Hello,

We rent out robot sets to schools and holiday clubs. We need an octagonal two-wheeled robot kit that pupils build, drive and take apart again. Each set passes through many hands in a year, runs into walls and chair legs, and comes back with pieces cracked or missing. We'd like 500 kits a year.

The finished robot has to lie in our storage tray, which is 300 mm long, 260 mm wide and 190 mm deep, with its cables plugged in. It should weigh no more than 1 kg with its cells, and carry 0.3 kg of whatever the pupils build on top.

It drives indoors on hard floors and on printed mats. It should reach 0.7 m/s, turn on the spot about its own middle, cross the 3 mm edge of a mat and climb a 5 degree ramp, with or without its load. It must follow a black line and obey our 38 kHz infrared handsets. Please reckon with a 20 N push on its nose when it meets a wall.

Some things are fixed by what we own. Our building strips have 3.2 mm holes on a 9 mm pitch for M3 screws, and they must bolt straight on. Our expansion boards have the Arduino pattern, with pin rows 48.26 mm apart, and must plug in. Programs are loaded over USB. The robot must run on ordinary AA cells, which our staff swap between bookings.

The maker is a small digital workshop. It can look after only a handful of dedicated moulds and dies, and it has few people for finishing by hand. Nobody there will build the kits up, so pupils must manage with hand tools, and we must be able to replace one broken piece without scrapping its neighbours.

Kind regards

# The design

**What the floor and the tray ask for**

I take 0.93 kg for the robot in the load sums, so 1.23 kg laden. A 5 degree ramp then asks for 1.23 × 9.81 × sin 5° = 1.05 N of push. The 3 mm mat edge is harder, because a small caster wheel has to be shoved over it. A bump I count as three times the weight, so the payload presses on the deck with 9 N.

The tray width settles the first question. An octagon about 218 mm across flats gives a useful deck. With 31 mm tyres outside it, the robot would be at least 218 + 62 = 280 mm wide, and the tray is 260. So the wheels go under the deck. An 85 mm wheel leaves 6.5 mm to the deck's underside at 91.5 mm, and the robot is 233 mm wide over the wheels' blades.

**A deck that can lose a piece**

One large octagonal plate would need no joints, but a single crack would scrap it. I build the deck from eight like plates, four below and four on top, lapped at their round ends. Each lap has three nylon push rivets. The rivet holes lie every 22.5 degrees round the end, so a neighbour turned by 45 degrees lines up with them. The same plate, stood upright, carries each gearmotor, so ten of the kit's plates are one piece. Its 9 mm grid takes the customer's strips.

The plates are 3 mm PETG sheet, laser-cut with the holes first. Acrylic cracks under a sharp blow, and its broken edges can cut a pupil, while PETG doesn't splinter. PETG is weaker, with about 50 MPa against acrylic's 70, and softer, with 2.1 GPa against 3.2, so a plate bows half as far again. Aluminium of 1.5 mm would weigh about the same and crack less, but its edges would need deburring for pupils' hands, and a metal deck would lie bare under the circuit boards. With the case layers there are 27 cut pieces a kit, all in PETG, and none needs a tool of its own. The 9 N payload on a deck plate spanning 72 mm gives 9 × 72 / 4 = 162 N mm. Across the plate's middle 24 mm of width is left between the holes, so the stress is 162 / (24 × 3² / 6) = 4.5 MPa.

Plates meet at right angles through small bent angles of 1.5 mm aluminium 5052, stamped in one die. A second punch in that die makes the slotted version, for the places that miss the grid and for the sensors' height.

**Keeping the tyres on the floor**

To turn about its middle, the robot needs its axle under the middle of the deck. It then needs a caster at each end. Two fixed casters are simplest, but with the front one on a 3 mm mat the robot would stand on its casters, 50 mm ahead of and 110 mm behind the axle, and its tyres would hang 2 mm over the floor. So the front caster is fixed and the rear one sits on a hinged plate. The robot stands on three points, and the tail only steadies it.

A coil spring of 0.41 N/mm, pressed from 48 to 44 mm, gives 1.6 N on the tail plate. With the tail's own weight, about 0.9 N reaches the floor. The plate swings 4.3 degrees down, to a shoulder screw's head, and 9.5 up, to two posts. At the foot of a 5 degree ramp the rear caster must rise 110 × tan 5° = 9.6 mm, which is 8.4 degrees at the hinge.

**Drive**

Each wheel has a bought 12 V gearmotor, 200 rpm, 34:1, rated at 0.06 N m and held to 0.2 N m by the current limit. The ramp takes 1.05 × 0.0425 / 2 = 0.022 N m a wheel. A tyre carrying 5.3 N climbs the mat edge with 5.3 N × 15.7 mm = 0.08 N m, which is over the rating but brief and well under the peak. The two motors lie in line, 60 mm each without their terminals, between plates 134 mm apart.

On a bump a tyre takes about 16 N, 25 mm outside the place where the shaft's flat begins. That bends the flatted shaft with 16 × 25 / 5.1 mm³ = 78 MPa, little for steel. A brass hub with a set screw on the shaft's flat carries a 12 mm hexagon, and an M4 screw holds the wheel on it. The rims are moulded in ABS and the tyres in natural rubber. With the angle's die, those two moulds are all the dedicated tooling I ask for in the structure and wheels.

**Cells, controller and eyes**

Six AA cells would weigh 138 g and need a second holder, and 9 V would still fall short of the motors' 12 V. Three weigh 69 g and give 4.5 V, which a converter steps up. Both motors stalled take 2 × 0.5² × 8.4 ohm = 4.2 W, and the converter gives 4.4 W on fresh cells. At 2.6 V, where it pauses, its 1.7 A takes in only 4.4 W before losses, so tired cells can't feed both motors at their peak.

The controller lies over the left wheel and the cells over the deck's opening, which leaves the front, right and rear plates free. Both sit on one base plate on four standoffs. Pressing in a cell with 20 N, 72 mm from the nearest standoffs, would bend that plate by some millimetres, so two jaws on the cross plates hold its far end. A moulded case would need another tool, so I stack six cut layers round the board. The lid's top is 12 mm over the board and the expansion sockets stand 12.5 mm high, so a board seats clear of it.

Two reflective sensors hang at the nose, 8.9 mm over the floor. At the foot of the ramp the floor rises 77 × tan 5° = 6.7 mm under them, so they clear it by 2 mm. Slots in the end plate (9 mm) and in the angles (4 mm) set them anywhere from the floor to 13 mm. The infrared receiver stands on the rear right deck plate between two printed posts.

The line sensors' leads rise through the deck's opening and arch over the cells. The motors' leads pass through it in front of them. No cable crosses a moving joint.

**Building and mending**

Pupils rivet the deck, then fit the receiver and the base plate with the controller and the empty cell holder. Nose and tail are built in the open on their cross plates, and the two drives join them. This frame goes up under the deck with the tail spring in place. Sensors, wheels, plugs and cells come last. A wheel comes off with one screw. The controller is slower: the left wheel and the two jaws come off first, then four screws under the deck, two of them with a short bent key, because the motor plate stands 27 mm below them.

**Check against the brief**

- Tray: met. 256 mm long with the rear caster trailing, 233 mm wide, about 170 mm to the top of the cables.
- Mass up to 1 kg: estimated at 0.95 kg, which is 0.93 kg for the pieces, as in my load sums, and about 0.02 kg for the cables. To be weighed.
- Payload 0.3 kg: met for the strength of the plate that it lies on, at 4.5 MPa. Missed on the rear plate: there it pulls back with 2.9 N × 87 mm = 252 N mm, against 2.3 N × 50 mm = 115 N mm at the front caster, so the nose lifts until the tail meets its posts. I have to ask the buyer: may a 0.3 kg build be kept to the right-hand plate, or balanced across the axle?
- 0.7 m/s: 200 rpm on an 85 mm wheel is 0.89 m/s unloaded. To be tested under load.
- Turning about the middle: met by the layout.
- 5 degree ramp: torque, tail travel and sensor clearance suffice on the way up. Backing down, the rear caster swings nearer the hinge and the tail meets its posts at the foot, so the tyres may lose grip there. It needs 82.5 × tan 5° = 7.2 mm on a 37.5 mm arm, about 11 degrees against 9.5, so the two posts must be shortened. Then to be tested.
- 3 mm mat edge: the front caster needs a push of 0.72 times its load. Empty, that is 0.72 × 2.3 = 1.7 N, and the motors give 2.8 N at their rating, so it should pass; to be tested. With 0.3 kg on the front plate the caster carries 7.4 N and needs 5.3 N, while the tyres keep only 3.8 N of load to grip with. Missed there; heavy loads belong on the right-hand plate, over the wheel, on screws that end less than 5 mm below the deck, since the tyre runs 6.5 mm under it. My question about the payload covers this too.
- Line and handset: provided for. To be tested.
- 20 N on the nose: with the sensors at their lowest, 20 N × 50 mm on 28 mm of end plate gives 24 MPa. The end plate pivots on its screws at the deck, so the caster plate passes on 20 × 68.5 / 32.5 = 42 N to the front cross plate. That bends it with 21 N × 36 mm on 16.4 mm between its holes, which gives 31 MPa, against about 50 MPa for PETG. The cross plate bows by some millimetres, and the screws in the slots must not slip. The sensors' boards and the ends of their angles stand 0.5 mm ahead of the bar and meet the wall first, so the bar must reach past them. To be tested, both as a steady push and as a blow.
- Strips and expansion boards: met, with 3.2 mm holes on a 9 mm pitch and pin rows 48.26 mm apart. But a full-length expansion board covers the power switch, which must move.
- AA cells: they fit. Whether a set lasts a booking isn't shown; I must work out the running time and ask the buyer how long a booking drives.
- USB: the case has the opening, but the socket isn't in the model yet and must be added. To be tested.
- Few tools, single spares: met, with two moulds, one die and no glued joints. Not costed.
- 500 a year: open. It means 27 × 500 = 13,500 cut pieces, and the workshop's hours for them are still to be worked out.
- Hand tools for the pupils: met, since I order the circuit boards and the motors' leads soldered. Lock nuts, thread patches and push rivets wear with each rebuild, and the cable tie is cut, so each set comes with a bag of spare nuts, patched screws, rivets and ties.

Some weak spots stay open. The wheels' blades stand 4.5 mm proud of the tyres and meet a wall first, so they must be cut back by 5 mm. The cable arches can snag and must be tied down. The controller's weight loads the left tyre more than the right. A start at full power lifts the nose until the tail meets its posts; I estimate that it stays down up to about 1.5 m/s², empty and on the level. A start up the 5 degree ramp counts as 9.81 × sin 5° = 0.86 m/s² more, so the kit's drive library, which is still to be written, must ramp the speed at 0.5 m/s², which makes 1.36 there. That is too close to an estimate to count as met, so it has to be tested. A load on the deck lowers the limit, so a laden robot may still lift its nose on the ramp; its limit must be worked out and the start slowed to suit.

The model below has no agreed place for the load. It can't be released until the buyer has answered, since the answer may move the layout.

design.py (build123d, millimetres) builds the pieces and their assembly, and ends with product, the parts list, where each made piece names the folder of its shop programs. Its other words: bodies: what moves as one, the first standing still; joins: how the copies of a body hold; joints: a tree, each at 0 in the pose drawn; holds_by: the pair that keeps a setting, or hand, or load; lifted: off the floor for this move; stops: copies that meet at the end of a range; rolls: how it runs on the floor; springs: their two ends; cables: drawn only; order: each copy with the way it comes from, and how far; show: about six seconds of the product at work; along: threaded on before the wire is fixed; in_place: wound, tied or threaded where it sits; yearly: how many are made in a year; spec: the ratings, loads, sizes and flows of such a product; drives: what moves each axis; tools: tool points with their payload. Part 1 of 2:

FILE: design.py
"""Octagonal two-wheeled kit robot. It drives toward -x; its left side is -y."""
import math

from build123d import *


# The construction system
GRID = 9
SHEET = 3  # extruded, within 5 %; screws on it take 0.15 N m (250 N, under 15 MPa), and their lock nuts and patches hold without more
HOLE = 3.2  # for M3 screws and 3 mm push rivets
MARGIN = 4  # last hole to the edge
CORNER_R = 2

# Round-end plate: eight make the deck, two carry the motors
SPAN = 8 * GRID  # between the centres of the ends
END_R = 19.5
SHOULDER = 21  # half the length at full width
SHOULDER_RUN = 3.5
BOSS_HOLE = 7.2  # for the 7 mm boss of a 25 mm class gearhead
SLOT_FROM, SLOT_TO = 5, 14
PIN_HOLE, PIN_AT = 2.2, 5
RING_R, RING_STEP, RING_COUNT = 16.2, 22.5, 12

# Angle
ANGLE_T, ANGLE_W, ANGLE_R = 1.5, 9, 1.5
ANGLE_HOLE = 13  # from the outer face of the other leg
ANGLE_SLOT = 4  # with the end plate's slots it sets the sensors anywhere from the floor to 13 mm over it

# Grid plates, columns by rows
END_PLATE, CASTER_PLATE, CROSS_PLATE = (5, 8), (7, 5), (15, 3)
HANGER_PLATE = (3, 4)
BASE_PLATE = (9, 15)
WASHER_D, WASHER_T = 9, 0.8  # wherever a screw or nut bears on a slot in the sheet

# Push rivet
RIVET_D, RIVET_HEAD, RIVET_CROWN, RIVET_BARB, RIVET_TAIL, RIVET_SLIT = 3, 6.4, 1.6, 3.9, 2.4, 0.9

# Wheel
TYRE_R, TYRE_W, TYRE_WALL, CROWN_DROP = 42.5, 31, 2, 1.6
KNOB_H, KNOB_W, KNOB_ANGLE, KNOB_COUNT, KNOB_ROWS, KNOB_PITCH = 1.5, 3.3, 5, 36, 7, 4.3
RIM_W, RIM_R, BED_R, BARREL_R, LIP_R = 29, 33.5, 32, 30.2, 31.8
FLANGE, BEAD, STRETCH = 1.3, 2.2, 1.2
BLADES, BLADE_T, BLADE_RISE, BLADE_PHASE = 12, 2.4, 6, 13
CUP_R, CUP_WALL, WEB_Z, WEB_T = 12.5, 1.8, 14.5, 2
SOCKET_AF, SOCKET_DEPTH, SOCKET_R = 12.2, 5, 8.6  # 12 mm model car wheel hexagon
WHEEL_HOLE = 4.3
DRAFT = 0.7

# Hub
HUB_AF, HUB_HEX, HUB_D, HUB_L = 12, 6, 11, 24
HUB_BORE, HUB_BORE_DEPTH, HUB_SET_AT, HUB_CHAMFER = 4, 12, 5, 0.4
HUB_THREAD, SET_THREAD = 4, 3

# Gearmotor
GEAR_D, GEAR_L, GEAR_BOSS, GEAR_BOSS_L, GEAR_SCREWS, GEAR_TAP = 27, 22, 7, 2.5, 17, 5
CAN_D, CAN_L, CAP_L, TAG_AT, TAG_L = 24.4, 33, 3, 8.5, 3.5
SHAFT_D, SHAFT_FLAT, SHAFT_L, SHAFT_IN = 3.97, 1.5, 16, 8

# Caster
CASTER_D, CASTER_W, TRAIL, CASTER_TURN = 32, 13, 14, -30
CASTER_TOP, CASTER_SHEET, RACE_D, CROWN_Z = (35, 26), 1.2, 20, 37
FORK_IN, AXLE_D, KING_D = 7.5, 4, 5

# Heights and places
AXLE_Z = TYRE_R
APOTHEM = SPAN / 2 / math.tan(math.radians(22.5))
HANG_Z = AXLE_Z + 4 * GRID  # screws of the angles under the deck
DECK_Z = HANG_Z + ANGLE_HOLE  # underside of the deck
DECK_EDGE = APOTHEM + 2 * GRID + MARGIN
SIDE_Y = 7 * GRID + MARGIN  # inner face of the motor plates
CROSS_X = 3 * GRID + ANGLE_HOLE
CASTER_Z = HANG_Z - 2 * GRID - ANGLE_HOLE - SHEET  # underside of the caster plates
SWIVEL_X = APOTHEM - 2.5 * GRID
CASTER_HOLES = [(a * 1.5 * GRID, b * GRID) for a in (-1, 1) for b in (-1, 1)]
SENSOR_X = -DECK_EDGE - SHEET - ANGLE_HOLE
SENSOR_Z = HANG_Z - 5 * GRID - ANGLE_HOLE  # underside of the sensor angles
HUB_Y = SIDE_Y + SHEET + 2.5
RIM_Y = HUB_Y + HUB_L - WEB_Z
STANDOFF_D, STANDOFF_H, FOOT_D, FOOT_H = 7.5, 8, 6, 4
BASE_Y = -APOTHEM + 5 * GRID
BASE_Z = DECK_Z + SHEET + STANDOFF_H
BASE_TOP = BASE_Z + SHEET
STANDOFFS = [(a * 2 * GRID, -APOTHEM + b * 2 * GRID) for a in (-1, 1) for b in (-1, 1)]

# Supports on the cross plates hold the base plate's end, under the cells, up and down
SUPPORT_Y, SUPPORT_SCREWS_Z = 3 * GRID, (AXLE_Z + 2 * GRID, AXLE_Z + 3 * GRID)
SUPPORT_SEAT, SUPPORT_LIP, SUPPORT_PLAY = 9, 4, 0.3
BASE_END = BASE_Y + (BASE_PLATE[1] - 1) * GRID / 2 + MARGIN

# Tail: the rear caster trails on a hinged plate, and a light spring presses it down with 0.9 N; on a hard start the plate meets two posts.
# The robot thus stands on the front caster (2.3 N) and its tyres (5.9 N), and keeps them loaded over a 4 mm step or the foot of a 5 degree ramp
HINGE_L, HINGE_T, HINGE_R, HINGE_PIN, HINGE_KNUCKLE, HINGE_GAP = 26, 1, 2, 2, 12, 0.1
HINGE_X, HINGE_Z, HINGE_HOLE = CROSS_X + SHEET + HINGE_R, CASTER_Z + SHEET + HINGE_R, ANGLE_HOLE - HINGE_R
TAIL_X = HINGE_X + HINGE_HOLE + 3 * GRID  # middle of the plate
TAIL_SWIVEL_X = TAIL_X + 1.5 * GRID
TAIL_POST_D, TAIL_POST_H, TAIL_POST_TAP = 6, 35, 10
GUIDE_X, BUMP_X = APOTHEM - 2 * GRID, APOTHEM + GRID  # the post in the spring, and the two that stop the plate
GUIDE_D, GUIDE_L, GUIDE_HEAD, GUIDE_HEAD_H, GUIDE_THREAD_L, GUIDE_SLOT = 4, 14, 7, 3, 6, 4.4
COIL_D, COIL_WIRE, COIL_TURNS, COIL_FREE = 8, 0.7, 15, 48  # 0.41 N/mm
COIL_L, TAIL_POST_Z = DECK_Z - CASTER_Z - SHEET, DECK_Z - TAIL_POST_H

# Controller, about its own middle
PCB, PITCH, PAD_HOLE = 1.6, 2.54, 1.0
CASE_L, CASE_W, CASE_WALL, CASE_FRONT, CASE_R = 80, 70, 3, 2.4, 2.5
CASE_Y = -APOTHEM + 1.5 * GRID
FLOOR_Z = BASE_TOP + FOOT_H
BOARD_Z = FLOOR_Z + 2 * SHEET
BOARD_TOP = BOARD_Z + PCB
LID_Z = BOARD_TOP + 3 * SHEET
LID_TOP = LID_Z + SHEET
CASE_SCREWS = [(a * 4 * GRID, b * 3.5 * GRID) for a in (-1, 1) for b in (-1, 1)]
MOUNT_SCREWS = [(a * 4 * GRID, b * 2.5 * GRID) for a in (-1, 1) for b in (-1, 1)]
SHIELD_X, SHIELD_Y, SHIELD_ROWS, SHIELD_H = -22.5, -28.6, 48.26, 12.5  # Arduino Duemilanove shield pattern; a shield's underside lies a pitch over the sockets
SHIELD_8 = [(SHIELD_X + 3.5 * PITCH + k * 8.6 * PITCH, SHIELD_Y) for k in range(2)]
SHIELD_6 = [(SHIELD_X + 2.5 * PITCH + k * 7 * PITCH, SHIELD_Y + SHIELD_ROWS) for k in range(2)]
ISP_AT, ISP_H = (SHIELD_X - 1.4, SHIELD_Y + 9 * PITCH), 11.5  # the same pattern's ICSP header, with pins that reach a shield
PORT_PITCH, PORT_X, PORT_Y, FRONT_PORT_X = 7, 6.5, 27, -33.7
SENSOR_PORTS = [(PORT_X - k * PORT_PITCH, PORT_Y) for k in range(6)]
MOTOR_PORTS = [(FRONT_PORT_X, 11.5 - k * PORT_PITCH) for k in range(2)]
LINK_PORT = (FRONT_PORT_X, -10)
RUN_AT, RESET_AT, SWITCH_AT = (23.5, 26), (-20.5, -21.5), (30.5, -6)
WINDOW_AT, WINDOW = (-21.7, ISP_AT[1]), (11.5, 13)  # passes a 2 x 3 IDC plug, 12.2 long
USB_Y, INLET_AT, REAR_GAP = 11, (32.5, 1.5), (-2.5, 16.5)
BUTTON_D, BUTTON_H, SWITCH_TRAVEL = 6, 14.5, 2  # cap and knob stand 2.5 over the lid, and under a shield

# Connectors: KK 254 pattern, and PH for the battery
KK_BASE, KK_DEPTH, KK_WALL, KK_LOCK, KK_PLUG, KK_PIN, KK_TAIL = 3.2, 5.8, 0.9, 11.7, 12.9, 0.64, 3.2
KK_BEND = 2  # from the base back to the tails of an angled header
KK_WIRE = -0.8  # where the cable leaves a plug
KK_FLEX = 1  # room behind a lock, which swings 0.5 at its ramp
PH_PITCH, PH_W, PH_H, PH_L, PH_PLUG = 2, 6, 4.8, 7.5, 3

# Line sensor, from its screw outward
LINE_W, LINE_FROM, LINE_TO, OPTO_AT, LINE_PORT_AT = 9, -4.3, 31.5, 9, 15.5
OPTO_L, OPTO_W, OPTO_H, OPTO_LEG, OPTO_SPAN = 10.2, 5.8, 7, 3.5, 5.5  # TCRT5000, which reads from 0.2 to 15 mm
CLIP_HOLE, CLIP_AT, PEG_HOLE, PEG_AT = 2.5, 1.9, 1, (-4.65, 2.45)  # the TCRT5000's footprint: it sits on the board by two clips and a peg
LINE_Z = SENSOR_Z - SHEET - PCB

# Remote receiver between its posts
POST_D, POST_H, POST_SLOT, POST_WALL = 8, 12, 1.9, 0.9
EYE_FOOT_W, EYE_W, EYE_H, EYE_PORT_AT, EYE_PINS_AT = 12.8, 10, 20, 3.2, 10.6

# Cells: IEC LR6
CELL_D, CELL_L, CELL_PITCH = 14.3, 50.3, 15.2
HOLDER_L, HOLDER_W, HOLDER_H, HOLDER_WALL, HOLDER_FLOOR, HOLDER_SIDE = 58, 48, 15, 1.6, 1.2, 10
HOLDER_EARS = 8 * GRID  # between their rivets
HOLDER_Y = BASE_Y + 5 * GRID
CELL_Z = HOLDER_FLOOR + CELL_D / 2
STUD_D, STUD_T, STUD_SHANK = 6.5, 0.5, 3
SPRING_L = HOLDER_L - 2 * HOLDER_WALL - STUD_T - CELL_L

# Cables
CABLE_D, SLEEVE_D, WIRE_D, MARKER_D, MARKER_L = 3, 4, 1.6, 5.5, 3
CORE_D, CORE_L = 1.2, 3.5
TIE_W, TIE_T, TIE_HEAD = 2.5, 1, 4.5

UP = (Align.CENTER, Align.CENTER, Align.MIN)
DOWN = (Align.CENTER, Align.CENTER, Align.MAX)
SIDES = (-1, 1)


def row(count, pitch=PITCH):
    return [(k - (count - 1) / 2) * pitch for k in range(count)]


def pins(count, at=(0, 0), turn=0, pitch=PITCH):
    """A part's pins on its board, pin 1 first."""
    c, s = math.cos(math.radians(turn)), math.sin(math.radians(turn))
    return [(at[0] + u * c, at[1] + u * s) for u in row(count, pitch)]


def polar(radius, angle):
    return radius * math.cos(math.radians(angle)), radius * math.sin(math.radians(angle))


OPTO_PINS = [(a * OPTO_SPAN / 2, b * PITCH / 2) for a, b in ((-1, -1), (-1, 1), (1, 1), (1, -1))]
BUTTON_PINS = [(a * 3.25, b * 2.25) for b in SIDES for a in SIDES]
ISP_PINS = [(x, y) for y in row(3) for x in reversed(row(2))]
CONTROLLER_PINS = {
    **{f"J{1 + k}": pins(3, at, -90) for k, at in enumerate(SENSOR_PORTS)},
    **{f"J{7 + k}": pins(2, at, 90) for k, at in enumerate(MOTOR_PORTS)},
    "J9": pins(6, LINK_PORT, 90),
    **{f"J{10 + k}": pins(8, at) for k, at in enumerate(SHIELD_8)},
    **{f"J{12 + k}": pins(6, at) for k, at in enumerate(SHIELD_6)},
    "J14": pins(2, INLET_AT, 90, PH_PITCH),
    "J15": [(ISP_AT[0] + x, ISP_AT[1] + y) for x, y in ISP_PINS],
    "SW1": pins(3, SWITCH_AT),
    "SW2": [(RUN_AT[0] + x, RUN_AT[1] + y) for x, y in BUTTON_PINS],
}
LINE_PINS = {"J1": pins(3, (LINE_PORT_AT, 0), -90), "U1": [(OPTO_AT + x, y) for x, y in OPTO_PINS]}
OPTO_HOLES = [hole for s in SIDES for hole in ((CLIP_HOLE, (OPTO_AT, s * CLIP_AT)), (PEG_HOLE, (OPTO_AT + s * PEG_AT[0], s * PEG_AT[1])))]
EYE_PINS = {"J1": pins(3, (0, EYE_PORT_AT), 180), "U1": pins(3, (0, EYE_PINS_AT))}


# Cut plates
def make_round_end_plate():
    half = 2 * GRID + MARGIN
    with BuildPart() as part:
        with BuildSketch() as sketch:
            SlotCenterToCenter(SPAN, 2 * END_R)
            with BuildLine():
                top = [(SHOULDER + SHOULDER_RUN, END_R), (SHOULDER, half), (-SHOULDER, half), (-SHOULDER - SHOULDER_RUN, END_R)]
                Polyline(*top, *[(-x, -y) for x, y in top], close=True)
            make_face()
            fillet([v for v in sketch.vertices() if abs(v.X) < SPAN / 2 - 1], CORNER_R)
        extrude(amount=SHEET)
        with BuildSketch():
            with GridLocations(SPAN / 2, 0, 3, 1):
                Circle(BOSS_HOLE / 2)
                with GridLocations(2 * PIN_AT, 2 * PIN_AT, 2, 2):
                    Circle(PIN_HOLE / 2)
                with PolarLocations((SLOT_FROM + SLOT_TO) / 2, 2):
                    SlotOverall(SLOT_TO - SLOT_FROM, HOLE)
            with GridLocations(SPAN, SLOT_FROM + SLOT_TO, 2, 2):
                SlotOverall(SLOT_TO - SLOT_FROM, HOLE, rotation=90)
            with Locations([(i * GRID, j * GRID) for i in range(-2, 3) for j in range(-2, 3) if j or abs(i) == 2]):
                Circle(HOLE / 2)
            with Locations((-SPAN / 2, 0), (SPAN / 2, 0)), GridLocations(2 * GRID, 2 * GRID, 2, 2):
                Circle(HOLE / 2)
            with PolarLocations(SPAN / 2, 2), Locations([polar(RING_R, a) for a in row(RING_COUNT, RING_STEP)]):
                Circle(HOLE / 2)
        extrude(amount=SHEET, mode=Mode.SUBTRACT)
    return part.part


def grid_plate(columns, rows):
    with BuildPart() as part:
        with BuildSketch():
            RectangleRounded((columns - 1) * GRID + 2 * MARGIN, (rows - 1) * GRID + 2 * MARGIN, CORNER_R)
            with GridLocations(GRID, GRID, columns, rows):
                Circle(HOLE / 2, mode=Mode.SUBTRACT)
        extrude(amount=SHEET)
    return part.part


def make_end_plate():
    with BuildPart() as part:
        add(grid_plate(*END_PLATE))
        with BuildSketch():  # behind the sensor angles, which slide in them
            with Locations([(s * GRID, 3 * GRID) for s in SIDES]):
                SlotCenterToCenter(GRID, HOLE, rotation=90)
        extrude(amount=SHEET, mode=Mode.SUBTRACT)
    return part.part


def make_caster_plate():
    with BuildPart() as part:
        add(grid_plate(*CASTER_PLATE))
        with BuildSketch():  # for the front one's angles at the cross plate and the rear one's guide screw, which lie off the grid
            with Locations([(2.5 * GRID, s * 2 * GRID) for s in SIDES]):
                SlotCenterToCenter(GRID, HOLE)
            with Locations((1.5 * GRID, 0)):
                SlotCenterToCenter(GRID, GUIDE_SLOT)
        extrude(amount=SHEET, mode=Mode.SUBTRACT)
    return part.part


def make_cross_plate():
    return grid_plate(*CROSS_PLATE)


def make_hanger_plate():
    return grid_plate(*HANGER_PLATE)


def make_base_plate():
    return grid_plate(*BASE_PLATE)


def make_base_support():
    """About its lower screw; the base plate's end lies in its jaw."""
    seat, throat = BASE_Z - SUPPORT_SCREWS_Z[0], BASE_END + SUPPORT_PLAY - SUPPORT_Y
    lip = seat + SHEET + SUPPORT_PLAY
    with BuildPart() as part:
        with BuildSketch() as sketch:
            Polygon((-MARGIN, -MARGIN), (MARGIN, -MARGIN), (MARGIN, lip + SUPPORT_LIP), (throat - SUPPORT_LIP, lip + SUPPORT_LIP), (throat - SUPPORT_LIP, lip), (throat, lip),
                    (throat, seat), (throat - SUPPORT_SEAT, seat), (throat - SUPPORT_SEAT, seat - MARGIN), (-MARGIN, seat - MARGIN - GRID), align=None)
            fillet([v for v in sketch.vertices() if abs(v.X - throat) > 0.1], 1)
            fillet([v for v in sketch.vertices() if abs(v.X - throat) < 0.1], SUPPORT_PLAY)
            with Locations([(0, z - SUPPORT_SCREWS_Z[0]) for z in SUPPORT_SCREWS_Z]):
                Circle(HOLE / 2, mode=Mode.SUBTRACT)
        extrude(amount=SHEET)
    return part.part


def make_sensor_bar():
    with BuildPart() as part:
        with BuildSketch() as sketch:
            with Locations((GRID / 2, 0)):
                Rectangle(GRID + 2 * MARGIN, 2 * GRID + 2 * MARGIN)
            with Locations((GRID, 0)):
                Rectangle(2 * MARGIN, 4 * GRID + 2 * MARGIN)
            fillet(sketch.vertices(), SHEET / 2)
            with Locations([(0, y) for y in row(3, GRID)] + [(GRID, y) for y in row(5, GRID)]):
                Circle(HOLE / 2, mode=Mode.SUBTRACT)
        extrude(amount=SHEET)
    return part.part


def bent_angle(slot):
    """One leg lies along x; the other, which has the slot if there is one, stands along z."""
    start = ANGLE_R + ANGLE_T
    with BuildPart() as part:
        with BuildSketch(Plane.XZ):
            with Locations((start, start)):
                Circle(start)
                Circle(ANGLE_R, mode=Mode.SUBTRACT)
            Rectangle(start, start, align=Align.MIN, mode=Mode.INTERSECT)
        extrude(amount=ANGLE_W / 2, both=True)
        for face, travel in ((Plane.XY, 0), (Plane((0, 0, 0), (0, 0, 1), (1, 0, 0)), slot)):
            with BuildSketch(face):
                with Locations((start, 0)):
                    Rectangle(ANGLE_HOLE - start, ANGLE_W, align=(Align.MIN, Align.CENTER))
                with Locations((ANGLE_HOLE, 0)):
                    Circle(ANGLE_W / 2)
                with Locations((ANGLE_HOLE - travel / 2, 0)):
                    if travel:
                        SlotCenterToCenter(travel, HOLE, mode=Mode.SUBTRACT)
                    else:
                        Circle(HOLE / 2, mode=Mode.SUBTRACT)
            extrude(amount=ANGLE_T)
    return part.part


def make_angle():
    return bent_angle(0)


def make_slotted_angle():
    return bent_angle(ANGLE_SLOT)


def make_tail_spring():
    with BuildPart() as part:
        Cylinder(COIL_D / 2, COIL_L, align=UP)
        Hole(COIL_D / 2 - COIL_WIRE)
    return part.part


# Wheel; its own z points outward from the rim's inner face
def make_rim():
    lean = math.tan(math.radians(DRAFT))
    flare_z, floor_z, cup_z = RIM_W - 1.5, WEB_Z + WEB_T, RIM_W - 0.5
    with BuildPart() as blades:
        with BuildSketch(Plane.XY.offset(WEB_Z)):
            with PolarLocations((CUP_R + BED_R) / 2, BLADES):
                Rectangle(BED_R - CUP_R + 3, BLADE_T)
        extrude(amount=RIM_W + BLADE_RISE - WEB_Z, taper=DRAFT)
        with BuildSketch(Plane.XZ):
            with BuildLine():
                inner, outer = (CUP_R - 0.8, cup_z - 0.4), (BED_R - 0.3, RIM_W - 1.2)
                Polyline(inner, (inner[0], WEB_Z), (outer[0], WEB_Z), outer)
                ThreePointArc(outer, ((CUP_R + BED_R) / 2, cup_z + BLADE_RISE), inner)
            make_face()
        revolve(axis=Axis.Z, mode=Mode.INTERSECT)
    with BuildPart() as part:
        with BuildSketch(Plane.XZ):  # barrel, with a groove for each bead
            bed = [(RIM_R, 0), (RIM_R, FLANGE), (BED_R, FLANGE), (BED_R, FLANGE + BEAD), (RIM_R, FLANGE + BEAD), (RIM_R, 2 * FLANGE + BEAD), (BED_R, 2 * FLANGE + BEAD + 0.5)]
            bore = [(LIP_R, RIM_W), (BARREL_R + lean * (flare_z - WEB_Z), flare_z), (BARREL_R, WEB_Z), (BARREL_R + lean * WEB_Z, 0)]
            Polygon(*bed, *[(r, RIM_W - z) for r, z in reversed(bed)], *bore, align=None)
        revolve(axis=Axis.Z)
        with BuildSketch(Plane.XZ) as cup:  # cup and socket boss
            boss_z, rise = WEB_Z - SOCKET_DEPTH, lean * (cup_z - WEB_Z)
            Polygon((0, boss_z), (SOCKET_R - lean * SOCKET_DEPTH, boss_z), (SOCKET_R, WEB_Z), (CUP_R, WEB_Z), (CUP_R - rise, cup_z),
                    (CUP_R - CUP_WALL + rise, cup_z), (CUP_R - CUP_WALL, floor_z), (0, floor_z), align=None)
            fillet([cup.vertices().sort_by_distance((*corner, 0))[0] for corner in ((CUP_R - CUP_WALL, floor_z), (SOCKET_R, WEB_Z))], 0.6)
        revolve(axis=Axis.Z)
        add(blades.part)
        with BuildSketch(Plane.XY.offset(WEB_Z)):
            RegularPolygon(SOCKET_AF / 2, 6, major_radius=False)
        extrude(amount=-SOCKET_DEPTH, taper=-DRAFT, mode=Mode.SUBTRACT)
        chamfer(part.faces().filter_by(Plane.XY).filter_by(lambda f: abs(f.center().Z - boss_z) < 0.01)[0].inner_wires()[0].edges(), 0.4)
        with Locations((0, 0, floor_z)):
            Hole(WHEEL_HOLE / 2)
    return part.part


def crown(offset):
    """Radius of the tread at this distance from its middle."""
    return TYRE_R - CROWN_DROP * (2 * offset / RIM_W) ** 2


def make_tyre():
    """About its middle plane."""
    half, edge = RIM_W / 2, RIM_W / 2 - 0.6
    tread, shoulder = TYRE_R - KNOB_H, crown(edge) - KNOB_H
    belly = (RIM_R + shoulder) / 2
    knobs = []
    for k, z in enumerate(row(KNOB_ROWS, KNOB_PITCH)):
        with BuildPart() as knob:
            with BuildSketch(Plane.XZ.rotated((0, 0, -KNOB_ANGLE / 2 + (k - KNOB_ROWS // 2) * 180 / KNOB_COUNT))):
                a, b, root = z - KNOB_W / 2, z + KNOB_W / 2, crown(z) - KNOB_H - 1.2
                Polygon((root, a), (crown(a), a), (crown(b), b), (root, b), align=None)
            revolve(axis=Axis.Z, revolution_arc=KNOB_ANGLE)
        knobs.append(knob.part)
    with BuildPart() as part:
        with BuildSketch(Plane.XZ):
            with BuildLine():
                heel, toe, inside, bore = half - FLANGE, half - FLANGE - BEAD, edge - 1.6, BED_R - STRETCH
                for s in SIDES:
                    ThreePointArc((shoulder, s * edge), (belly, s * TYRE_W / 2), (RIM_R, s * half))
                    Polyline((RIM_R, s * half), (RIM_R, s * heel), (bore, s * heel), (bore, s * toe), (RIM_R, s * toe), (RIM_R + 1.6, s * (inside + 0.8)))
                    Line((RIM_R + 1.6, s * (inside + 0.8)), (shoulder - TYRE_WALL + 0.3, s * inside))
                ThreePointArc((shoulder, -edge), (tread, 0), (shoulder, edge))
                ThreePointArc((shoulder - TYRE_WALL + 0.3, -inside), (tread - TYRE_WALL, 0), (shoulder - TYRE_WALL + 0.3, inside))
            make_face()
        revolve(axis=Axis.Z)
        with PolarLocations(0, KNOB_COUNT):
            add(knobs)
    return part.part


def make_hub():
    """From the motor's end along z; the set screw lies along x."""
    with BuildPart() as part:
        with BuildSketch(Plane.XY.offset(HUB_L - HUB_HEX)):
            RegularPolygon(HUB_AF / 2, 6, major_radius=False)
        extrude(amount=HUB_HEX)
        Cylinder(HUB_D / 2, HUB_L - HUB_HEX, align=UP)
        with BuildSketch(Plane.XZ):  # bore, thread and the lead-ins of both ends
            c, r, flat = HUB_CHAMFER, HUB_BORE / 2, HUB_AF / 2
            Polygon((r + c, 0), (HUB_D / 2 - c, 0), (HUB_AF, HUB_AF - HUB_D / 2 + c), (HUB_AF, HUB_L - flat - c), (flat - c, HUB_L),
                    (r + c, HUB_L), (r, HUB_L - c), (r, c), align=None)
        revolve(axis=Axis.Z, mode=Mode.INTERSECT)
        with Locations(Plane.YZ.offset(HUB_D / 2) * Pos(0, HUB_SET_AT)):
            Hole(SET_THREAD / 2, HUB_D / 2)
    return part.part


# Controller case: a stack of cut layers
def case_outline():
    with BuildSketch() as sketch:
        RectangleRounded(CASE_L, CASE_W, CASE_R)
        with Locations(CASE_SCREWS + MOUNT_SCREWS):
            Circle(HOLE / 2, mode=Mode.SUBTRACT)
    return sketch.sketch


def case_room():
    """The opening of a frame, between its four corner blocks."""
    with BuildSketch() as sketch:
        with Locations(((CASE_FRONT - CASE_WALL) / 2, 0)):
            Rectangle(CASE_L - CASE_WALL - CASE_FRONT, CASE_W - 2 * CASE_WALL)
        with Locations([(x, math.copysign(3 * GRID, y)) for x, y in MOUNT_SCREWS]):
            Rectangle(2 * MARGIN, GRID + 2 * MARGIN, mode=Mode.SUBTRACT)
        fillet(sketch.vertices(), 1)
    return sketch.sketch


def make_case_floor():
    with BuildPart() as part:
        extrude(case_outline(), SHEET)
    return part.part


def make_case_frame():
    with BuildPart() as part:
        extrude(case_outline(), SHEET)
        extrude(case_room(), SHEET, mode=Mode.SUBTRACT)
    return part.part


def make_port_frame():
    with BuildPart() as part:
        add(make_case_frame())
        with BuildSketch():  # for the USB socket's legs and for the plugs
            with Locations((CASE_L / 2, sum(REAR_GAP) / 2)):
                Rectangle(4 * CASE_WALL, REAR_GAP[1] - REAR_GAP[0])
        extrude(amount=SHEET, mode=Mode.SUBTRACT)
    return part.part


def make_case_lid():
    def span(*places):
        xs, ys = zip(*places)
        return ((min(xs) + max(xs)) / 2, (min(ys) + max(ys)) / 2), max(xs) - min(xs), max(ys) - min(ys)

    with BuildPart() as part:
        extrude(case_outline(), SHEET)
        with BuildSketch():
            ports = [SENSOR_PORTS[-1], (PORT_X + KK_FLEX, PORT_Y)]
            for places, more_x, more_y in ((SHIELD_8, 8 * PITCH + 0.8, PITCH + 0.6), (SHIELD_6, 6 * PITCH + 0.8, PITCH + 0.6), (ports, KK_DEPTH + 0.6, 3 * PITCH + 1)):
                middle, length, _ = span(*places)
                with Locations(middle):
                    Rectangle(length + more_x, more_y)
            middle, length, width = span((-CASE_L / 2 - 1, MOTOR_PORTS[0][1] + PITCH + 1), (FRONT_PORT_X + KK_DEPTH / 2 + 0.5, LINK_PORT[1] - 3 * PITCH - 0.5))
            with Locations(middle):
                Rectangle(length, width)
            with Locations(WINDOW_AT):
                RectangleRounded(*WINDOW, 0.5)
            with Locations(SWITCH_AT):
                Rectangle(SWITCH_TRAVEL + 3.5, SHEET)
            with Locations(RUN_AT):
                Circle(BUTTON_D / 2 + 0.3)
            with Locations(RESET_AT):  # the reset button is pressed with a paper clip
                Circle(PIN_HOLE / 2)
        extrude(amount=SHEET, mode=Mode.SUBTRACT)
    return part.part


# Circuit boards, bare
def make_controller_board():
    with BuildPart() as part:
        extrude(case_outline(), PCB)
        with Locations([p for group in CONTROLLER_PINS.values() for p in group]):
            Hole(PAD_HOLE / 2)
    return part.part


def make_line_board():
    with BuildPart() as part:
        with BuildSketch():
            with Locations(((LINE_FROM + LINE_TO) / 2, 0)):
                RectangleRounded(LINE_TO - LINE_FROM, LINE_W, 1)
        extrude(amount=PCB)
        Hole(HOLE / 2)
        with Locations([p for group in LINE_PINS.values() for p in group]):
            Hole(PAD_HOLE / 2)
        for d, at in OPTO_HOLES:
            with Locations(at):
                Hole(d / 2)
    return part.part


def make_receiver_board():
    """Its shoulders lie in the posts' slots, under the washers."""
    with BuildPart() as part:
        with BuildSketch() as sketch:
            Rectangle(EYE_FOOT_W, POST_H - 0.1, align=(Align.CENTER, Align.MIN))
            Rectangle(EYE_W, EYE_H, align=(Align.CENTER, Align.MIN))
            fillet(sketch.vertices().group_by(Axis.Y)[-1], CORNER_R)
            fillet([v for v in sketch.vertices().group_by(Axis.Y)[1] if abs(v.X) < EYE_W / 2 + 0.1], 0.6)
        extrude(amount=PCB)
        with Locations([p for group in EYE_PINS.values() for p in group]):
            Hole(PAD_HOLE / 2)
    return part.part


def make_receiver_post():
    with BuildPart() as part:
        Cylinder(POST_D / 2, POST_H, align=UP)
        chamfer(part.edges().filter_by(GeomType.CIRCLE), 0.4)
        Hole(HOLE / 2)
        with Locations((HOLE / 2 + POST_WALL, 0, 0)):  # takes the board's edge
            Box(POST_D, POST_SLOT, POST_H, align=(Align.MIN, Align.CENTER, Align.MIN), mode=Mode.SUBTRACT)
    return part.part


# Bought: fasteners
def make_push_rivet(grip):
    """As set, its legs spread; pin and body are drawn as one"""
    with BuildPart() as part:
        with BuildSketch(Plane.XZ):
            with BuildLine():
                r, rim = RIVET_D / 2, (RIVET_HEAD / 2, 0.4)
                Polyline((0, RIVET_CROWN), (0, -grip - RIVET_TAIL), (r - 0.3, -grip - RIVET_TAIL), (RIVET_BARB / 2, -grip - 0.5), (RIVET_BARB / 2, -grip), (r, -grip), (r, 0), (rim[0], 0), rim)
                TangentArc((0, RIVET_CROWN), rim, tangent=(1, 0))
            make_face()
        revolve(axis=Axis.Z)
        with Locations((0, 0, -1)):
            Box(RIVET_SLIT, RIVET_HEAD, grip + RIVET_TAIL, align=DOWN, mode=Mode.SUBTRACT)
    return part.part


def shank(d, length):
    with BuildPart() as part:
        Cylinder(d / 2, length, align=DOWN)
        chamfer(part.edges().sort_by(Axis.Z)[0], 0.12 * d)
    return part.part


def make_button_screw(d, length):
    """ISO 7380"""
    head, high, key = 1.9 * d, 0.55 * d, {3: 2, 4: 2.5}[d]
    with BuildPart() as part:
        with BuildSketch(Plane.XZ):
            with BuildLine():
                Polyline((0.2 * head, high), (0, high), (0, 0), (head / 2, 0), (head / 2, 0.15 * high))
                RadiusArc((0.2 * head, high), (head / 2, 0.15 * high), 0.55 * head)
            make_face()
        revolve(axis=Axis.Z)
        add(shank(d, length))
        with BuildSketch(Plane.XY.offset(high)):
            RegularPolygon(key / 2, 6, major_radius=False)
        extrude(amount=-0.65 * high, mode=Mode.SUBTRACT)
    return part.part


def make_pan_screw(length):
    """ISO 7045 M3"""
    head, high = 5.6, 2.4
    with BuildPart() as part:
        Cylinder(head / 2, high, align=UP)
        fillet(part.edges().sort_by(Axis.Z)[-1], 1.3)
        add(shank(3, length))
        with Locations((0, 0, high)), PolarLocations(0, 2, angular_range=180):
            Box(3, 0.7, 1.4, align=DOWN, mode=Mode.SUBTRACT)
    return part.part


def make_shoulder_screw():
    with BuildPart() as part:
        Cylinder(GUIDE_HEAD / 2, GUIDE_HEAD_H, align=UP)
        chamfer(part.edges().sort_by(Axis.Z)[-1], 0.4)
        Cylinder(GUIDE_D / 2, GUIDE_L, align=DOWN)
        add(shank(3, GUIDE_L + GUIDE_THREAD_L))
        with BuildSketch(Plane.XY.offset(GUIDE_HEAD_H)):
            RegularPolygon(1, 6, major_radius=False)
        extrude(amount=-2, mode=Mode.SUBTRACT)
    return part.part


def make_set_screw():
    """ISO 4026 M3x4"""
    with BuildPart() as part:
        add(shank(SET_THREAD, 4))
        with BuildSketch():
            RegularPolygon(0.75, 6, major_radius=False)
        extrude(amount=-1.5, mode=Mode.SUBTRACT)
    return part.part


def make_nut():
    """ISO 4032 M3"""
    with BuildPart() as part:
        with BuildSketch():
            RegularPolygon(2.75, 6, major_radius=False)
            Circle(1.5, mode=Mode.SUBTRACT)
        extrude(amount=2.4)
    return part.part


def make_lock_nut():
    """ISO 10511 M3"""
    with BuildPart() as part:
        add(make_nut())
        Cylinder(2.6, 4, align=UP)
        fillet(part.edges().sort_by(Axis.Z)[-1], 0.5)
        Hole(1.5)
    return part.part


def make_cable_tie():
    """Drawn tight through two holes of a plate that lies behind x = 0, round two cables; its tail is cut off."""
    with BuildPart() as part:
        with BuildSketch():
            RectangleRounded(SHEET + CABLE_D + 2 * TIE_T, GRID, TIE_T)
            Rectangle(SHEET + CABLE_D, GRID - 2 * TIE_T, mode=Mode.SUBTRACT)
        extrude(amount=TIE_W / 2, both=True)
        with Locations((CABLE_D, 0, 0)):
            Box(TIE_HEAD - TIE_T, TIE_HEAD, TIE_HEAD, align=(Align.MIN, Align.CENTER, Align.CENTER))
    return part.part


def make_ring(outer, bore, height):
    """Washers, spacers and standoffs."""
    with BuildPart() as part:
        Cylinder(outer / 2, height, align=UP)
        Hole(bore / 2)
    return part.part


def make_tail_post():
    with BuildPart() as part:
        Cylinder(TAIL_POST_D / 2, TAIL_POST_H, align=UP)
        with Locations((0, 0, TAIL_POST_H), Rot(180, 0, 0)):
            Hole(1.5, TAIL_POST_TAP)
    return part.part


def make_hinge_leaf(with_pin):
    """Half a butt hinge, about its pin along y; the leaf lies along x, under the pin. The one with the pin has the outer knuckles."""
    outer = (HINGE_L - HINGE_KNUCKLE) / 2 - HINGE_GAP
    width, places = (outer, row(2, HINGE_L - outer)) if with_pin else (HINGE_KNUCKLE, [0])
    with BuildPart() as part:
        with BuildSketch(Plane.XY.offset(-HINGE_R)):
            with Locations((HINGE_R + 0.3, 0)):
                Rectangle(HINGE_HOLE + MARGIN - HINGE_R - 0.3, HINGE_L, align=(Align.MIN, Align.CENTER))
            with Locations([(0, y) for y in places]):
                Rectangle(HINGE_HOLE, width, align=(Align.MIN, Align.CENTER))
            with Locations([(HINGE_HOLE, y) for y in row(2, 2 * GRID)]):
                Circle(HOLE / 2, mode=Mode.SUBTRACT)
        extrude(amount=HINGE_T)
        with Locations([Pos(0, y, 0) * Rot(90, 0, 0) for y in places]):
            Cylinder(HINGE_R, width)
        with Locations(Rot(90, 0, 0)):
            Cylinder(HINGE_PIN / 2, HINGE_L) if with_pin else Hole(HINGE_PIN / 2 + 0.04)
    return part.part


# Bought: gearmotor, about its mounting face, the shaft along z
def make_gearhead():
    with BuildPart() as part:
        Cylinder(GEAR_D / 2, GEAR_L, align=DOWN)
        chamfer(part.edges().filter_by(GeomType.CIRCLE), 0.6)
        with GridLocations(GEAR_SCREWS, 0, 2, 1):
            Hole(1.5, GEAR_TAP)
        Cylinder(GEAR_BOSS / 2, GEAR_BOSS_L, align=UP)
        with Locations((0, 0, GEAR_BOSS_L)):
            Hole(SHAFT_D / 2 + 0.03, GEAR_BOSS_L + SHAFT_IN + 0.1)
    return part.part


def make_motor_can():
    with BuildPart() as part:
        with Locations((0, 0, -GEAR_L)):
            Cylinder(CAN_D / 2, CAN_L, align=DOWN)
        fillet(part.edges().sort_by(Axis.Z)[-1], 1)
    return part.part


def make_brush_cap():
    with BuildPart() as part:
        with Locations((0, 0, -GEAR_L - CAN_L)):
            Cylinder(CAN_D / 2 - 0.3, CAP_L, align=DOWN)
        chamfer(part.edges().sort_by(Axis.Z)[0], 0.5)
        with Locations((0, 0, -GEAR_L - CAN_L - CAP_L)):
            Cylinder(3.2, 2, align=DOWN)
            with GridLocations(0, 2 * TAG_AT, 1, 2):  # solder tags
                Box(2, 0.5, TAG_L, align=DOWN)
    return part.part


def make_output_shaft():
    with BuildPart() as part:
        with Locations((0, 0, -SHAFT_IN)):
            Cylinder(SHAFT_D / 2, SHAFT_IN + SHAFT_L, align=UP)
        chamfer(part.edges().sort_by(Axis.Z)[-1], 0.3)
        with Locations((SHAFT_FLAT, 0, GEAR_BOSS_L + 2)):
            Box(SHAFT_D, SHAFT_D, SHAFT_L, align=(Align.MIN, Align.CENTER, Align.MIN), mode=Mode.SUBTRACT)
    return part.part


# Bought: caster, about its swivel axis on the floor, trailing toward x
def make_caster_top():
    with BuildPart() as part:
        with BuildSketch(Plane.XY.offset(CASTER_Z)):
            RectangleRounded(*CASTER_TOP, MARGIN)
            with Locations(CASTER_HOLES):
                Circle(HOLE / 2, mode=Mode.SUBTRACT)
        extrude(amount=-CASTER_SHEET)
        with BuildSketch(Plane.XZ):  # ball race and king pin
            under, race, pin = CROWN_Z - CASTER_SHEET - 0.1, CROWN_Z + 0.1, KING_D / 2
            Polygon((0, under - 1), (KING_D, under - 1), (KING_D, under), (pin, under), (pin, race), (RACE_D / 2 - 1, race), (RACE_D / 2, race + 1),
                    (RACE_D / 2, race + 3), (RACE_D / 2 - 2, CASTER_Z - CASTER_SHEET), (0, CASTER_Z - CASTER_SHEET), align=None)
        revolve(axis=Axis.Z)
    return part.part


def make_caster_fork():
    axle, out, nose = (TRAIL, CASTER_D / 2), FORK_IN + CASTER_SHEET, RACE_D / 2 + 1
    with BuildPart() as part:
        with BuildSketch(Plane.XZ) as cheek:
            Polygon((-nose, CROWN_Z), (-nose, CROWN_Z - 5), (TRAIL + 6, 6), (nose - 1, CROWN_Z), align=None)
            fillet(cheek.vertices().sort_by(Axis.Y)[0], 4)
        extrude(amount=out, both=True)
        with BuildSketch():
            Circle(out, align=Align.CENTER)
            Rectangle(CASTER_D, 2 * out, align=(Align.MIN, Align.CENTER))
        extrude(amount=CROWN_Z, mode=Mode.INTERSECT)
        with BuildSketch():
            Circle(FORK_IN)
            Rectangle(CASTER_D, 2 * FORK_IN, align=(Align.MIN, Align.CENTER))
        extrude(amount=CROWN_Z - CASTER_SHEET, mode=Mode.SUBTRACT)
        with Locations((0, 0, CROWN_Z)):
            Hole(KING_D / 2 + 0.05, CASTER_SHEET)
        with Locations(Pos(axle[0], 0, axle[1]) * Rot(90, 0, 0)):  # riveted axle
            Cylinder(AXLE_D / 2, 2 * out)
        for s in SIDES:
            with BuildSketch(Plane((axle[0], s * out, axle[1]), z_dir=(0, s, 0))):
                Circle(3.3)
            extrude(amount=1.3, taper=40)
    return part.part


def make_caster_wheel():
    with BuildPart() as part:
        with BuildSketch(Plane.XZ) as section:
            with Locations((AXLE_D / 2 + 0.05, 0)):
                Rectangle(CASTER_D / 2 - AXLE_D / 2 - 0.05, CASTER_W, align=(Align.MIN, Align.CENTER))
                Rectangle(2, 2 * FORK_IN - 0.4, align=(Align.MIN, Align.CENTER))
            fillet(section.vertices().group_by(Axis.X)[-1], 2.5)
            with Locations([(7.5, s * CASTER_W / 2) for s in SIDES]):
                RectangleRounded(7, 6, 1, mode=Mode.SUBTRACT)
        revolve(axis=Axis.Z)
    return part.part


# Bought: connectors and the parts that stand on the boards, about their pins on the board's face
def make_lock_header(ways, angled=False):
    """KK 254 with its friction lock on the +y side; an angled one lies on that side."""
    back = KK_DEPTH / 2
    with BuildPart() as part:
        Box(ways * PITCH, KK_DEPTH, KK_BASE, align=UP)
        with BuildSketch(Plane.YZ):
            face = back - KK_WALL
            Polygon((face, 0), (back, 0), (back, KK_LOCK), (face, KK_LOCK), (face, 9.6), (face - 0.5, 8.4), (face, 7.6), align=None)
        extrude(amount=(ways - 1) * PITCH / 2, both=True)
        with Locations([(x, 0, -KK_BEND - KK_PIN / 2 if angled else -KK_TAIL) for x in row(ways)]):
            Box(KK_PIN, KK_PIN, 10.7 + (KK_BEND + KK_PIN / 2 if angled else KK_TAIL), align=UP)
        if angled:
            with Locations([(x, 0, -KK_BEND) for x in row(ways)]):
                Box(KK_PIN, back + PCB + 1, KK_PIN, align=(Align.CENTER, Align.MIN, Align.CENTER))
    return part.part


def make_lock_plug(ways):
    """KK 254 crimp housing as it sits on its header."""
    back, width = KK_DEPTH / 2, ways * PITCH + 0.4
    face = back - KK_WALL - 0.55
    with BuildPart() as part:
        with Locations((0, -back, KK_BASE)):
            Box(width, back + face, KK_PLUG, align=(Align.CENTER, Align.MIN, Align.MIN))
        with BuildSketch(Plane.YZ):  # locking ramp
            Polygon((face, 5), (face + 0.5, 7), (face + 0.5, 7.5), (face, 8.3), align=None)
        extrude(amount=(ways - 1) * PITCH / 2, both=True)
        with Locations([(s * (width / 2 - 0.4), face, KK_BASE) for s in SIDES]):  # keying ribs
            Box(0.8, 1.2, 7, align=(Align.CENTER, Align.MIN, Align.MIN))
        with Locations([(x, 0, KK_BASE) for x in row(ways)]):
            Box(KK_PIN, KK_PIN, 8, align=UP, mode=Mode.SUBTRACT)
        with Locations([(x, -back, KK_BASE + 3) for x in row(ways)]):  # windows of the contacts' barbs
            Box(1.1, 1, 2.2, mode=Mode.SUBTRACT)
        with Locations([(x, KK_WIRE, KK_BASE + KK_PLUG) for x in row(ways)]):
            Box(1.9, 2.8, 2.5, align=DOWN, mode=Mode.SUBTRACT)
    return part.part


def make_shield_socket(ways):
    with BuildPart() as part:
        Box(ways * PITCH, PITCH, SHIELD_H, align=UP)
        with GridLocations(PITCH, 0, ways, 1):
            Box(KK_PIN, 0.4, KK_TAIL, align=DOWN)
        with Locations([(x, 0, SHIELD_H) for x in row(ways)]):
            Box(1.2, 1.2, 6, align=DOWN, mode=Mode.SUBTRACT)
    return part.part


def make_isp_header():
    with BuildPart() as part:
        Box(2 * PITCH, 3 * PITCH, PITCH, align=UP)
        with Locations([(x, y, -KK_TAIL) for x, y in ISP_PINS]):
            Box(KK_PIN, KK_PIN, KK_TAIL + ISP_H, align=UP)
    return part.part


def make_battery_socket():
    """JST PH, side entry; its mouth faces x."""
    with BuildPart() as part:
        Box(PH_L, PH_W, PH_H, align=(Align.MIN, Align.CENTER, Align.MIN))
        with Locations((2, 0, PH_H / 2)):
            Box(PH_L, PH_W - 1.2, PH_H - 1.2, align=(Align.MIN, Align.CENTER, Align.CENTER), mode=Mode.SUBTRACT)
        with Locations((4, 0, PH_H)):  # keyway
            Box(PH_L, 1.6, 1, align=(Align.MIN, Align.CENTER, Align.MAX), mode=Mode.SUBTRACT)
        with Locations([(0, y, PH_H / 2) for y in row(2, PH_PITCH)]):
            Box(0.5, 0.5, PH_H / 2 + KK_TAIL, align=DOWN)
    return part.part


def make_battery_plug():
    with BuildPart() as part:
        with Locations((2, 0, PH_H / 2)):
            Box(PH_L - 2 + PH_PLUG, PH_W - 1.16, PH_H - 1.2, align=(Align.MIN, Align.CENTER, Align.CENTER))
        with Locations((4.2, 0, PH_H)):  # key
            Box(PH_L - 4.2 + PH_PLUG, 1.4, 1, align=(Align.MIN, Align.CENTER, Align.MAX))
        with Locations((PH_L + PH_PLUG, 0, PH_H / 2)):
            Box(1, PH_W, PH_H - 0.6, align=(Align.MAX, Align.CENTER, Align.CENTER))
    return part.part


def make_power_switch():
    with BuildPart() as part:
        Box(8.6, 4.4, 5, align=UP)
        with Locations((0, 0, 1)):
            Box(4 + SWITCH_TRAVEL, 3.1, 3.1, align=UP, mode=Mode.SUBTRACT)
            Box(2.2 + SWITCH_TRAVEL, 2.2, 5, align=UP, mode=Mode.SUBTRACT)
        with GridLocations(PITCH, 0, 3, 1):
            Box(0.7, 0.4, KK_TAIL, align=DOWN)
    return part.part


def make_switch_slider():
    with BuildPart() as part:
        with Locations((0, 0, 1.05)):
            Box(4, 3, 3, align=UP)
        with Locations((0, 0, BUTTON_H)):
            Box(2, 2, BUTTON_H - 2, align=DOWN)
    return part.part


def make_run_button():
    with BuildPart() as part:
        with Locations((0, 0, BUTTON_H)):
            Cylinder(BUTTON_D / 2, 8, align=DOWN)
        fillet(part.edges().sort_by(Axis.Z)[-1], 1)
        Cylinder(1.7, BUTTON_H - 8, align=UP)
        Box(6.5, 6, 3.6, align=UP)
        with Locations([(x, y, 1) for x, y in BUTTON_PINS]):
            Box(0.3, 0.7, KK_TAIL + 1, align=DOWN)
    return part.part


def make_reflective_sensor():
    """TCRT5000; its clips are drawn without their barbs, and its peg is left off"""
    with BuildPart() as part:
        Box(OPTO_L, OPTO_W, OPTO_H, align=UP)
        with Locations([(x, 0, OPTO_H) for x in row(2, 4)]):
            Hole(1.5, 0.8)
        with Locations(OPTO_PINS):
            Cylinder(0.4, OPTO_LEG, align=DOWN)
        with GridLocations(0, OPTO_W - 0.8, 1, 2):
            Box(1.2, 0.8, PCB + 1, align=DOWN)
    return part.part


def make_infrared_receiver():
    """TSOP38238, its leads bent so that it lies on the board."""
    with BuildPart() as part:
        with Locations((0, 2, 0)):
            Box(5.6, 7, 2.8, align=(Align.CENTER, Align.MIN, Align.MIN))
        fillet(part.edges().filter_by(Axis.Z).group_by(Axis.Y)[-1], 2)
        with Locations((0, 6, 2.6)):
            Sphere(2.2)
        with Locations([(x, -0.25, 1.4) for x in row(3)]):
            Box(0.5, 2.5, 0.4, align=(Align.CENTER, Align.MIN, Align.MAX))
            Box(0.5, 0.5, PCB + 2.2, align=(Align.CENTER, Align.MIN, Align.MAX))
    return part.part


# Bought: cells and their holder
def make_cell():
    with BuildPart() as part:
        Cylinder(CELL_D / 2, CELL_L - 1.2, align=UP)
        chamfer(part.edges().filter_by(GeomType.CIRCLE), 0.4)
        Cylinder(2.55, CELL_L, align=UP)
    return part.part


def make_cell_holder():
    inside = HOLDER_L - 2 * HOLDER_WALL
    with BuildPart() as part:
        with BuildSketch():
            RectangleRounded(HOLDER_L, HOLDER_W, 1.5)
        extrude(amount=HOLDER_H)
        with Locations((0, 0, HOLDER_SIDE)):
            Box(inside - 8, HOLDER_W, HOLDER_H, align=UP, mode=Mode.SUBTRACT)
        with Locations((0, 0, HOLDER_FLOOR + 3)):
            Box(inside, 2 * CELL_PITCH + CELL_D + 0.2, HOLDER_H, align=UP, mode=Mode.SUBTRACT)
        with GridLocations(inside - 14, 0, 2, 1):  # fingers that reach past the cells' middles
            Box(4, HOLDER_W, CELL_Z + 2.6, align=UP)
        with Locations([Pos(0, y, CELL_Z) * Rot(0, 90, 0) for y in row(3, CELL_PITCH)]):
            Cylinder(CELL_D / 2, inside, mode=Mode.SUBTRACT)
            Cylinder(STUD_SHANK / 2, HOLDER_L, mode=Mode.SUBTRACT)
        with BuildSketch():  # mounting ears
            SlotCenterToCenter(HOLDER_EARS, 2 * MARGIN)
            Rectangle(inside, HOLDER_W, mode=Mode.SUBTRACT)
            with GridLocations(HOLDER_EARS, 0, 2, 1):
                Circle(HOLE / 2, mode=Mode.SUBTRACT)
        extrude(amount=SHEET)
    return part.part


def make_cell_contact(spring):
    """An eyelet through the holder's end wall, from its inner face; a minus contact's coil spring is drawn as a cone"""
    with BuildPart() as part:
        Cylinder(STUD_SHANK / 2, HOLDER_WALL, align=DOWN)
        with Locations((0, 0, -HOLDER_WALL)):
            Cone(STUD_D / 2 - 0.5, STUD_D / 2, STUD_T, align=DOWN)
        Cone(4.5, 2.5, SPRING_L, align=UP) if spring else Cylinder(STUD_D / 2, STUD_T, align=UP)
        Hole(0.9)
    return part.part


# Where the copies stand
def facing(at, normal, x_dir=None):
    return Plane(at, x_dir=x_dir, z_dir=normal).location

def on_board(at, turn=0):
    return Pos(at[0], CASE_Y + at[1], BOARD_TOP) * Rot(0, 0, turn)


def point(place, *at):
    return [round(v, 2) for v in (place * Pos(*at)).position]


LOWER_DECK = [Rot(0, 0, 90 * k) * Pos(0, APOTHEM, DECK_Z) for k in range(4)]  # right, front, left, rear
UPPER_DECK = [Rot(0, 0, 45 + 90 * k) * Pos(0, APOTHEM, DECK_Z + SHEET) for k in range(4)]
OUTWARD = [Pos(0, 0, AXLE_Z) * facing((0, 0, 0), (0, s, 0), (1, 0, 0)) for s in SIDES]  # left, right
MOTORS = [side * Pos(0, 0, SIDE_Y) for side in OUTWARD]
WHEEL_TURN = Rot(0, 0, BLADE_PHASE)
SWIVELS = [Pos(-SWIVEL_X, 0, 0), Pos(TAIL_SWIVEL_X, 0, 0)]  # front, and the rear one
CASTER_PLATES = [Pos(-APOTHEM + GRID, 0, CASTER_Z), Pos(TAIL_X, 0, CASTER_Z) * Rot(0, 0, 180)]
HINGE_LEAVES = [facing((HINGE_X, 0, HINGE_Z), (1, 0, 0), (0, 0, 1)), Pos(HINGE_X, 0, HINGE_Z)]  # on the cross plate, on the caster plate
HINGE_SCREWS = [leaf * Pos(HINGE_HOLE, y, HINGE_T - HINGE_R) for leaf in HINGE_LEAVES for y in row(2, 2 * GRID)]
TAIL_POSTS = [(GUIDE_X, 0), (BUMP_X, -GRID), (BUMP_X, GRID)]
SUPPORTS = [facing((x, SUPPORT_Y, SUPPORT_SCREWS_Z[0]), (1, 0, 0), (0, 1, 0)) for x in (-CROSS_X, CROSS_X - SHEET)]
SUPPORT_SCREWS = [facing((s * (CROSS_X + SHEET), SUPPORT_Y, z), (s, 0, 0)) for s in SIDES for z in SUPPORT_SCREWS_Z]
FORKS = [swivel * Rot(0, 0, CASTER_TURN) for swivel in SWIVELS]
CASTER_WHEELS = [fork * Pos(TRAIL, 0, CASTER_D / 2) * Rot(90, 0, 0) for fork in FORKS]
CASTER_SCREWS = [swivel * Pos(x, y, CASTER_Z) for swivel in SWIVELS for x, y in CASTER_HOLES]
LINE_BOARDS = [Pos(SENSOR_X, s * GRID, LINE_Z) * Rot(0, 0, 90 * s) for s in SIDES]
LINE_PORTS = [board * facing((LINE_PORT_AT + KK_BEND, 0, PCB + KK_DEPTH / 2), (1, 0, 0), (0, -1, 0)) for board in LINE_BOARDS]
EYE_SEAT = UPPER_DECK[3] * Pos(0, 0, SHEET)
POSTS = [EYE_SEAT * Rot(0, 0, turn) * Pos(-GRID, 0, 0) for turn in (0, 180)]
EYE_BOARD = EYE_SEAT * Rot(90, 0, 0) * Pos(0, 0, -PCB / 2)
EYE_PORT = EYE_BOARD * Pos(0, EYE_PORT_AT, PCB) * Rot(0, 0, 180)
SENSOR_PLUGS = [on_board(at, -90) for at in SENSOR_PORTS[:3]] + LINE_PORTS + [EYE_PORT]
MOTOR_PLUGS = [on_board(at, 90) for at in MOTOR_PORTS]
HOLDER = Pos(0, HOLDER_Y, BASE_TOP)
CELL_WAYS = [HOLDER * facing((0, y, CELL_Z), (way, 0, 0)) for y, way in zip(row(3, CELL_PITCH), (-1, 1, -1))]  # z toward plus
HOLDER_END = HOLDER_L / 2 - HOLDER_WALL
TIE = Pos(-CROSS_X, GRID / 2, AXLE_Z + 3 * GRID)

FLIP = Rot(180, 0, 0)
PLATE = "Round-end plate-{}".format
DECK_ANGLES = [facing((-DECK_EDGE, y, DECK_Z), (0, 0, -1), (1, 0, 0)) for y in (-GRID, GRID)]
MOTOR_ANGLES = [facing((e * CROSS_X, s * SIDE_Y, AXLE_Z + GRID), (0, -s, 0), (-e, 0, 0)) for e in SIDES for s in SIDES]
NOSE_ANGLES = [Pos(-DECK_EDGE, y, CASTER_Z + SHEET) for y in (-GRID, GRID)]
CROSS_ANGLES = [Pos(-CROSS_X - SHEET, s * 2 * GRID, CASTER_Z + SHEET) * Rot(0, 0, 180) for s in SIDES]
HANGER_ANGLES = [facing((x, s * SIDE_Y, DECK_Z), (0, s, 0), (0, 0, -1)) for s in SIDES for x in (-GRID, GRID)]
SENSOR_ANGLES = [facing((-DECK_EDGE - SHEET, s * GRID, SENSOR_Z), (0, 0, 1), (-1, 0, 0)) for s in SIDES]


def head(leg, on_plate, at=ANGLE_HOLE):
    """Where a fastener's head bears, in an angle's own frame: on the plate, or on the inside of the leg."""
    depth, way = (-SHEET, -1) if on_plate else (ANGLE_T, 1)
    return facing((at, 0, depth), (0, 0, way)) if leg == "x" else facing((depth, 0, at), (way, 0, 0))


# Rivets: place, and the copy that the legs spread behind
LAP_HOLES = [polar(RING_R, a) for a in (180 - RING_STEP / 2, 2.5 * RING_STEP, -2.5 * RING_STEP)]
LAP_RIVETS = (
    [(upper * Pos(s * (x - SPAN / 2), y, SHEET), PLATE((k + (s > 0)) % 4 + 1)) for k, upper in enumerate(UPPER_DECK) for s in SIDES for x, y in LAP_HOLES]  # 1-24: deck
    + [(MOTORS[k] * Pos(x, -s * 2 * GRID, SHEET), f"Hanger plate-{1 + k}") for k, s in enumerate(SIDES) for x in (-GRID, GRID)]  # 25-28
    + [(HOLDER * Pos(x, 0, SHEET), "Base plate-1") for x in row(2, HOLDER_EARS)]  # 29-30
)
ANGLE_SCREWS = (
    [place * head("x", True) for place in DECK_ANGLES]  # 1-2: deck
    + [place * head("z", True) for place in DECK_ANGLES + NOSE_ANGLES]  # 3-6: end plate
    + [place * head("x", False) for place in NOSE_ANGLES]  # 7-8: caster plate
    + [place * head(leg, True) for leg in "xz" for place in MOTOR_ANGLES]  # 9-12: motor plates, 13-16: cross plates
    + [place * head("x", False) for place in HANGER_ANGLES]  # 17-20: hanger plates
    + [place * head("z", True, APOTHEM - GRID - SIDE_Y) for place in HANGER_ANGLES]  # 21-24: deck, through the slots
    + [place * head("z", False) for place in CROSS_ANGLES]  # 25-26: cross plate
)
SLOT_SCREWS = [place * head("x", False) for place in CROSS_ANGLES] + [place * head("z", False) for place in SENSOR_ANGLES]  # 27-28: caster plate, 29-30: the sensors' height
MOTOR_SCREWS = [place * Pos(x, 0, SHEET) for place in MOTORS for x in row(2, GEAR_SCREWS)]
SENSOR_SCREWS = [place * head("x", False) for place in SENSOR_ANGLES]

if __name__ == "__main__":
    round_end_plate, base_support, caster_plate = make_round_end_plate(), make_base_support(), make_caster_plate()
    cross_plate, hanger_plate, angle, slotted_angle = make_cross_plate(), make_hanger_plate(), make_angle(), make_slotted_angle()
    rim, tyre, hub = make_rim(), make_tyre(), make_hub()
    port_frame, line_board, receiver_post = make_port_frame(), make_line_board(), make_receiver_post()
    gearhead, motor_can, brush_cap, output_shaft = make_gearhead(), make_motor_can(), make_brush_cap(), make_output_shaft()
    caster_top, caster_fork, caster_wheel = make_caster_top(), make_caster_fork(), make_caster_wheel()
    lap_rivet, lock_nut, wheel_screw = make_push_rivet(2 * SHEET), make_lock_nut(), make_button_screw(4, 10)
    short_screw, motor_screw, frame_screw, sensor_screw, post_screw = (make_button_screw(3, length) for length in (6, 8, 10, 12, 25))
    case_screw, mount_screw, tail_post = make_pan_screw(25), make_pan_screw(30), make_tail_post()
    set_screw, nut, washer, slot_washer = make_set_screw(), make_nut(), make_ring(7, HOLE, 0.5), make_ring(WASHER_D, HOLE, WASHER_T)
    standoff, foot = make_ring(STANDOFF_D, 3, STANDOFF_H), make_ring(FOOT_D, HOLE, FOOT_H)
    sensor_header, angled_header, motor_header = make_lock_header(3), make_lock_header(3, True), make_lock_header(2)
    sensor_plug, motor_plug = make_lock_plug(3), make_lock_plug(2)
    long_socket, short_socket, reflective_sensor = make_shield_socket(8), make_shield_socket(6), make_reflective_sensor()
    cell, plus_contact, minus_contact = make_cell(), make_cell_contact(False), make_cell_contact(True)
    assembly = Compound(children=[
        *[place * round_end_plate for place in LOWER_DECK + UPPER_DECK + MOTORS],  # Round-end plate
        facing((-DECK_EDGE, 0, HANG_Z - 2.5 * GRID), (-1, 0, 0), (0, 1, 0)) * make_end_plate(),  # End plate-1
        *[place * caster_plate for place in CASTER_PLATES],  # Caster plate
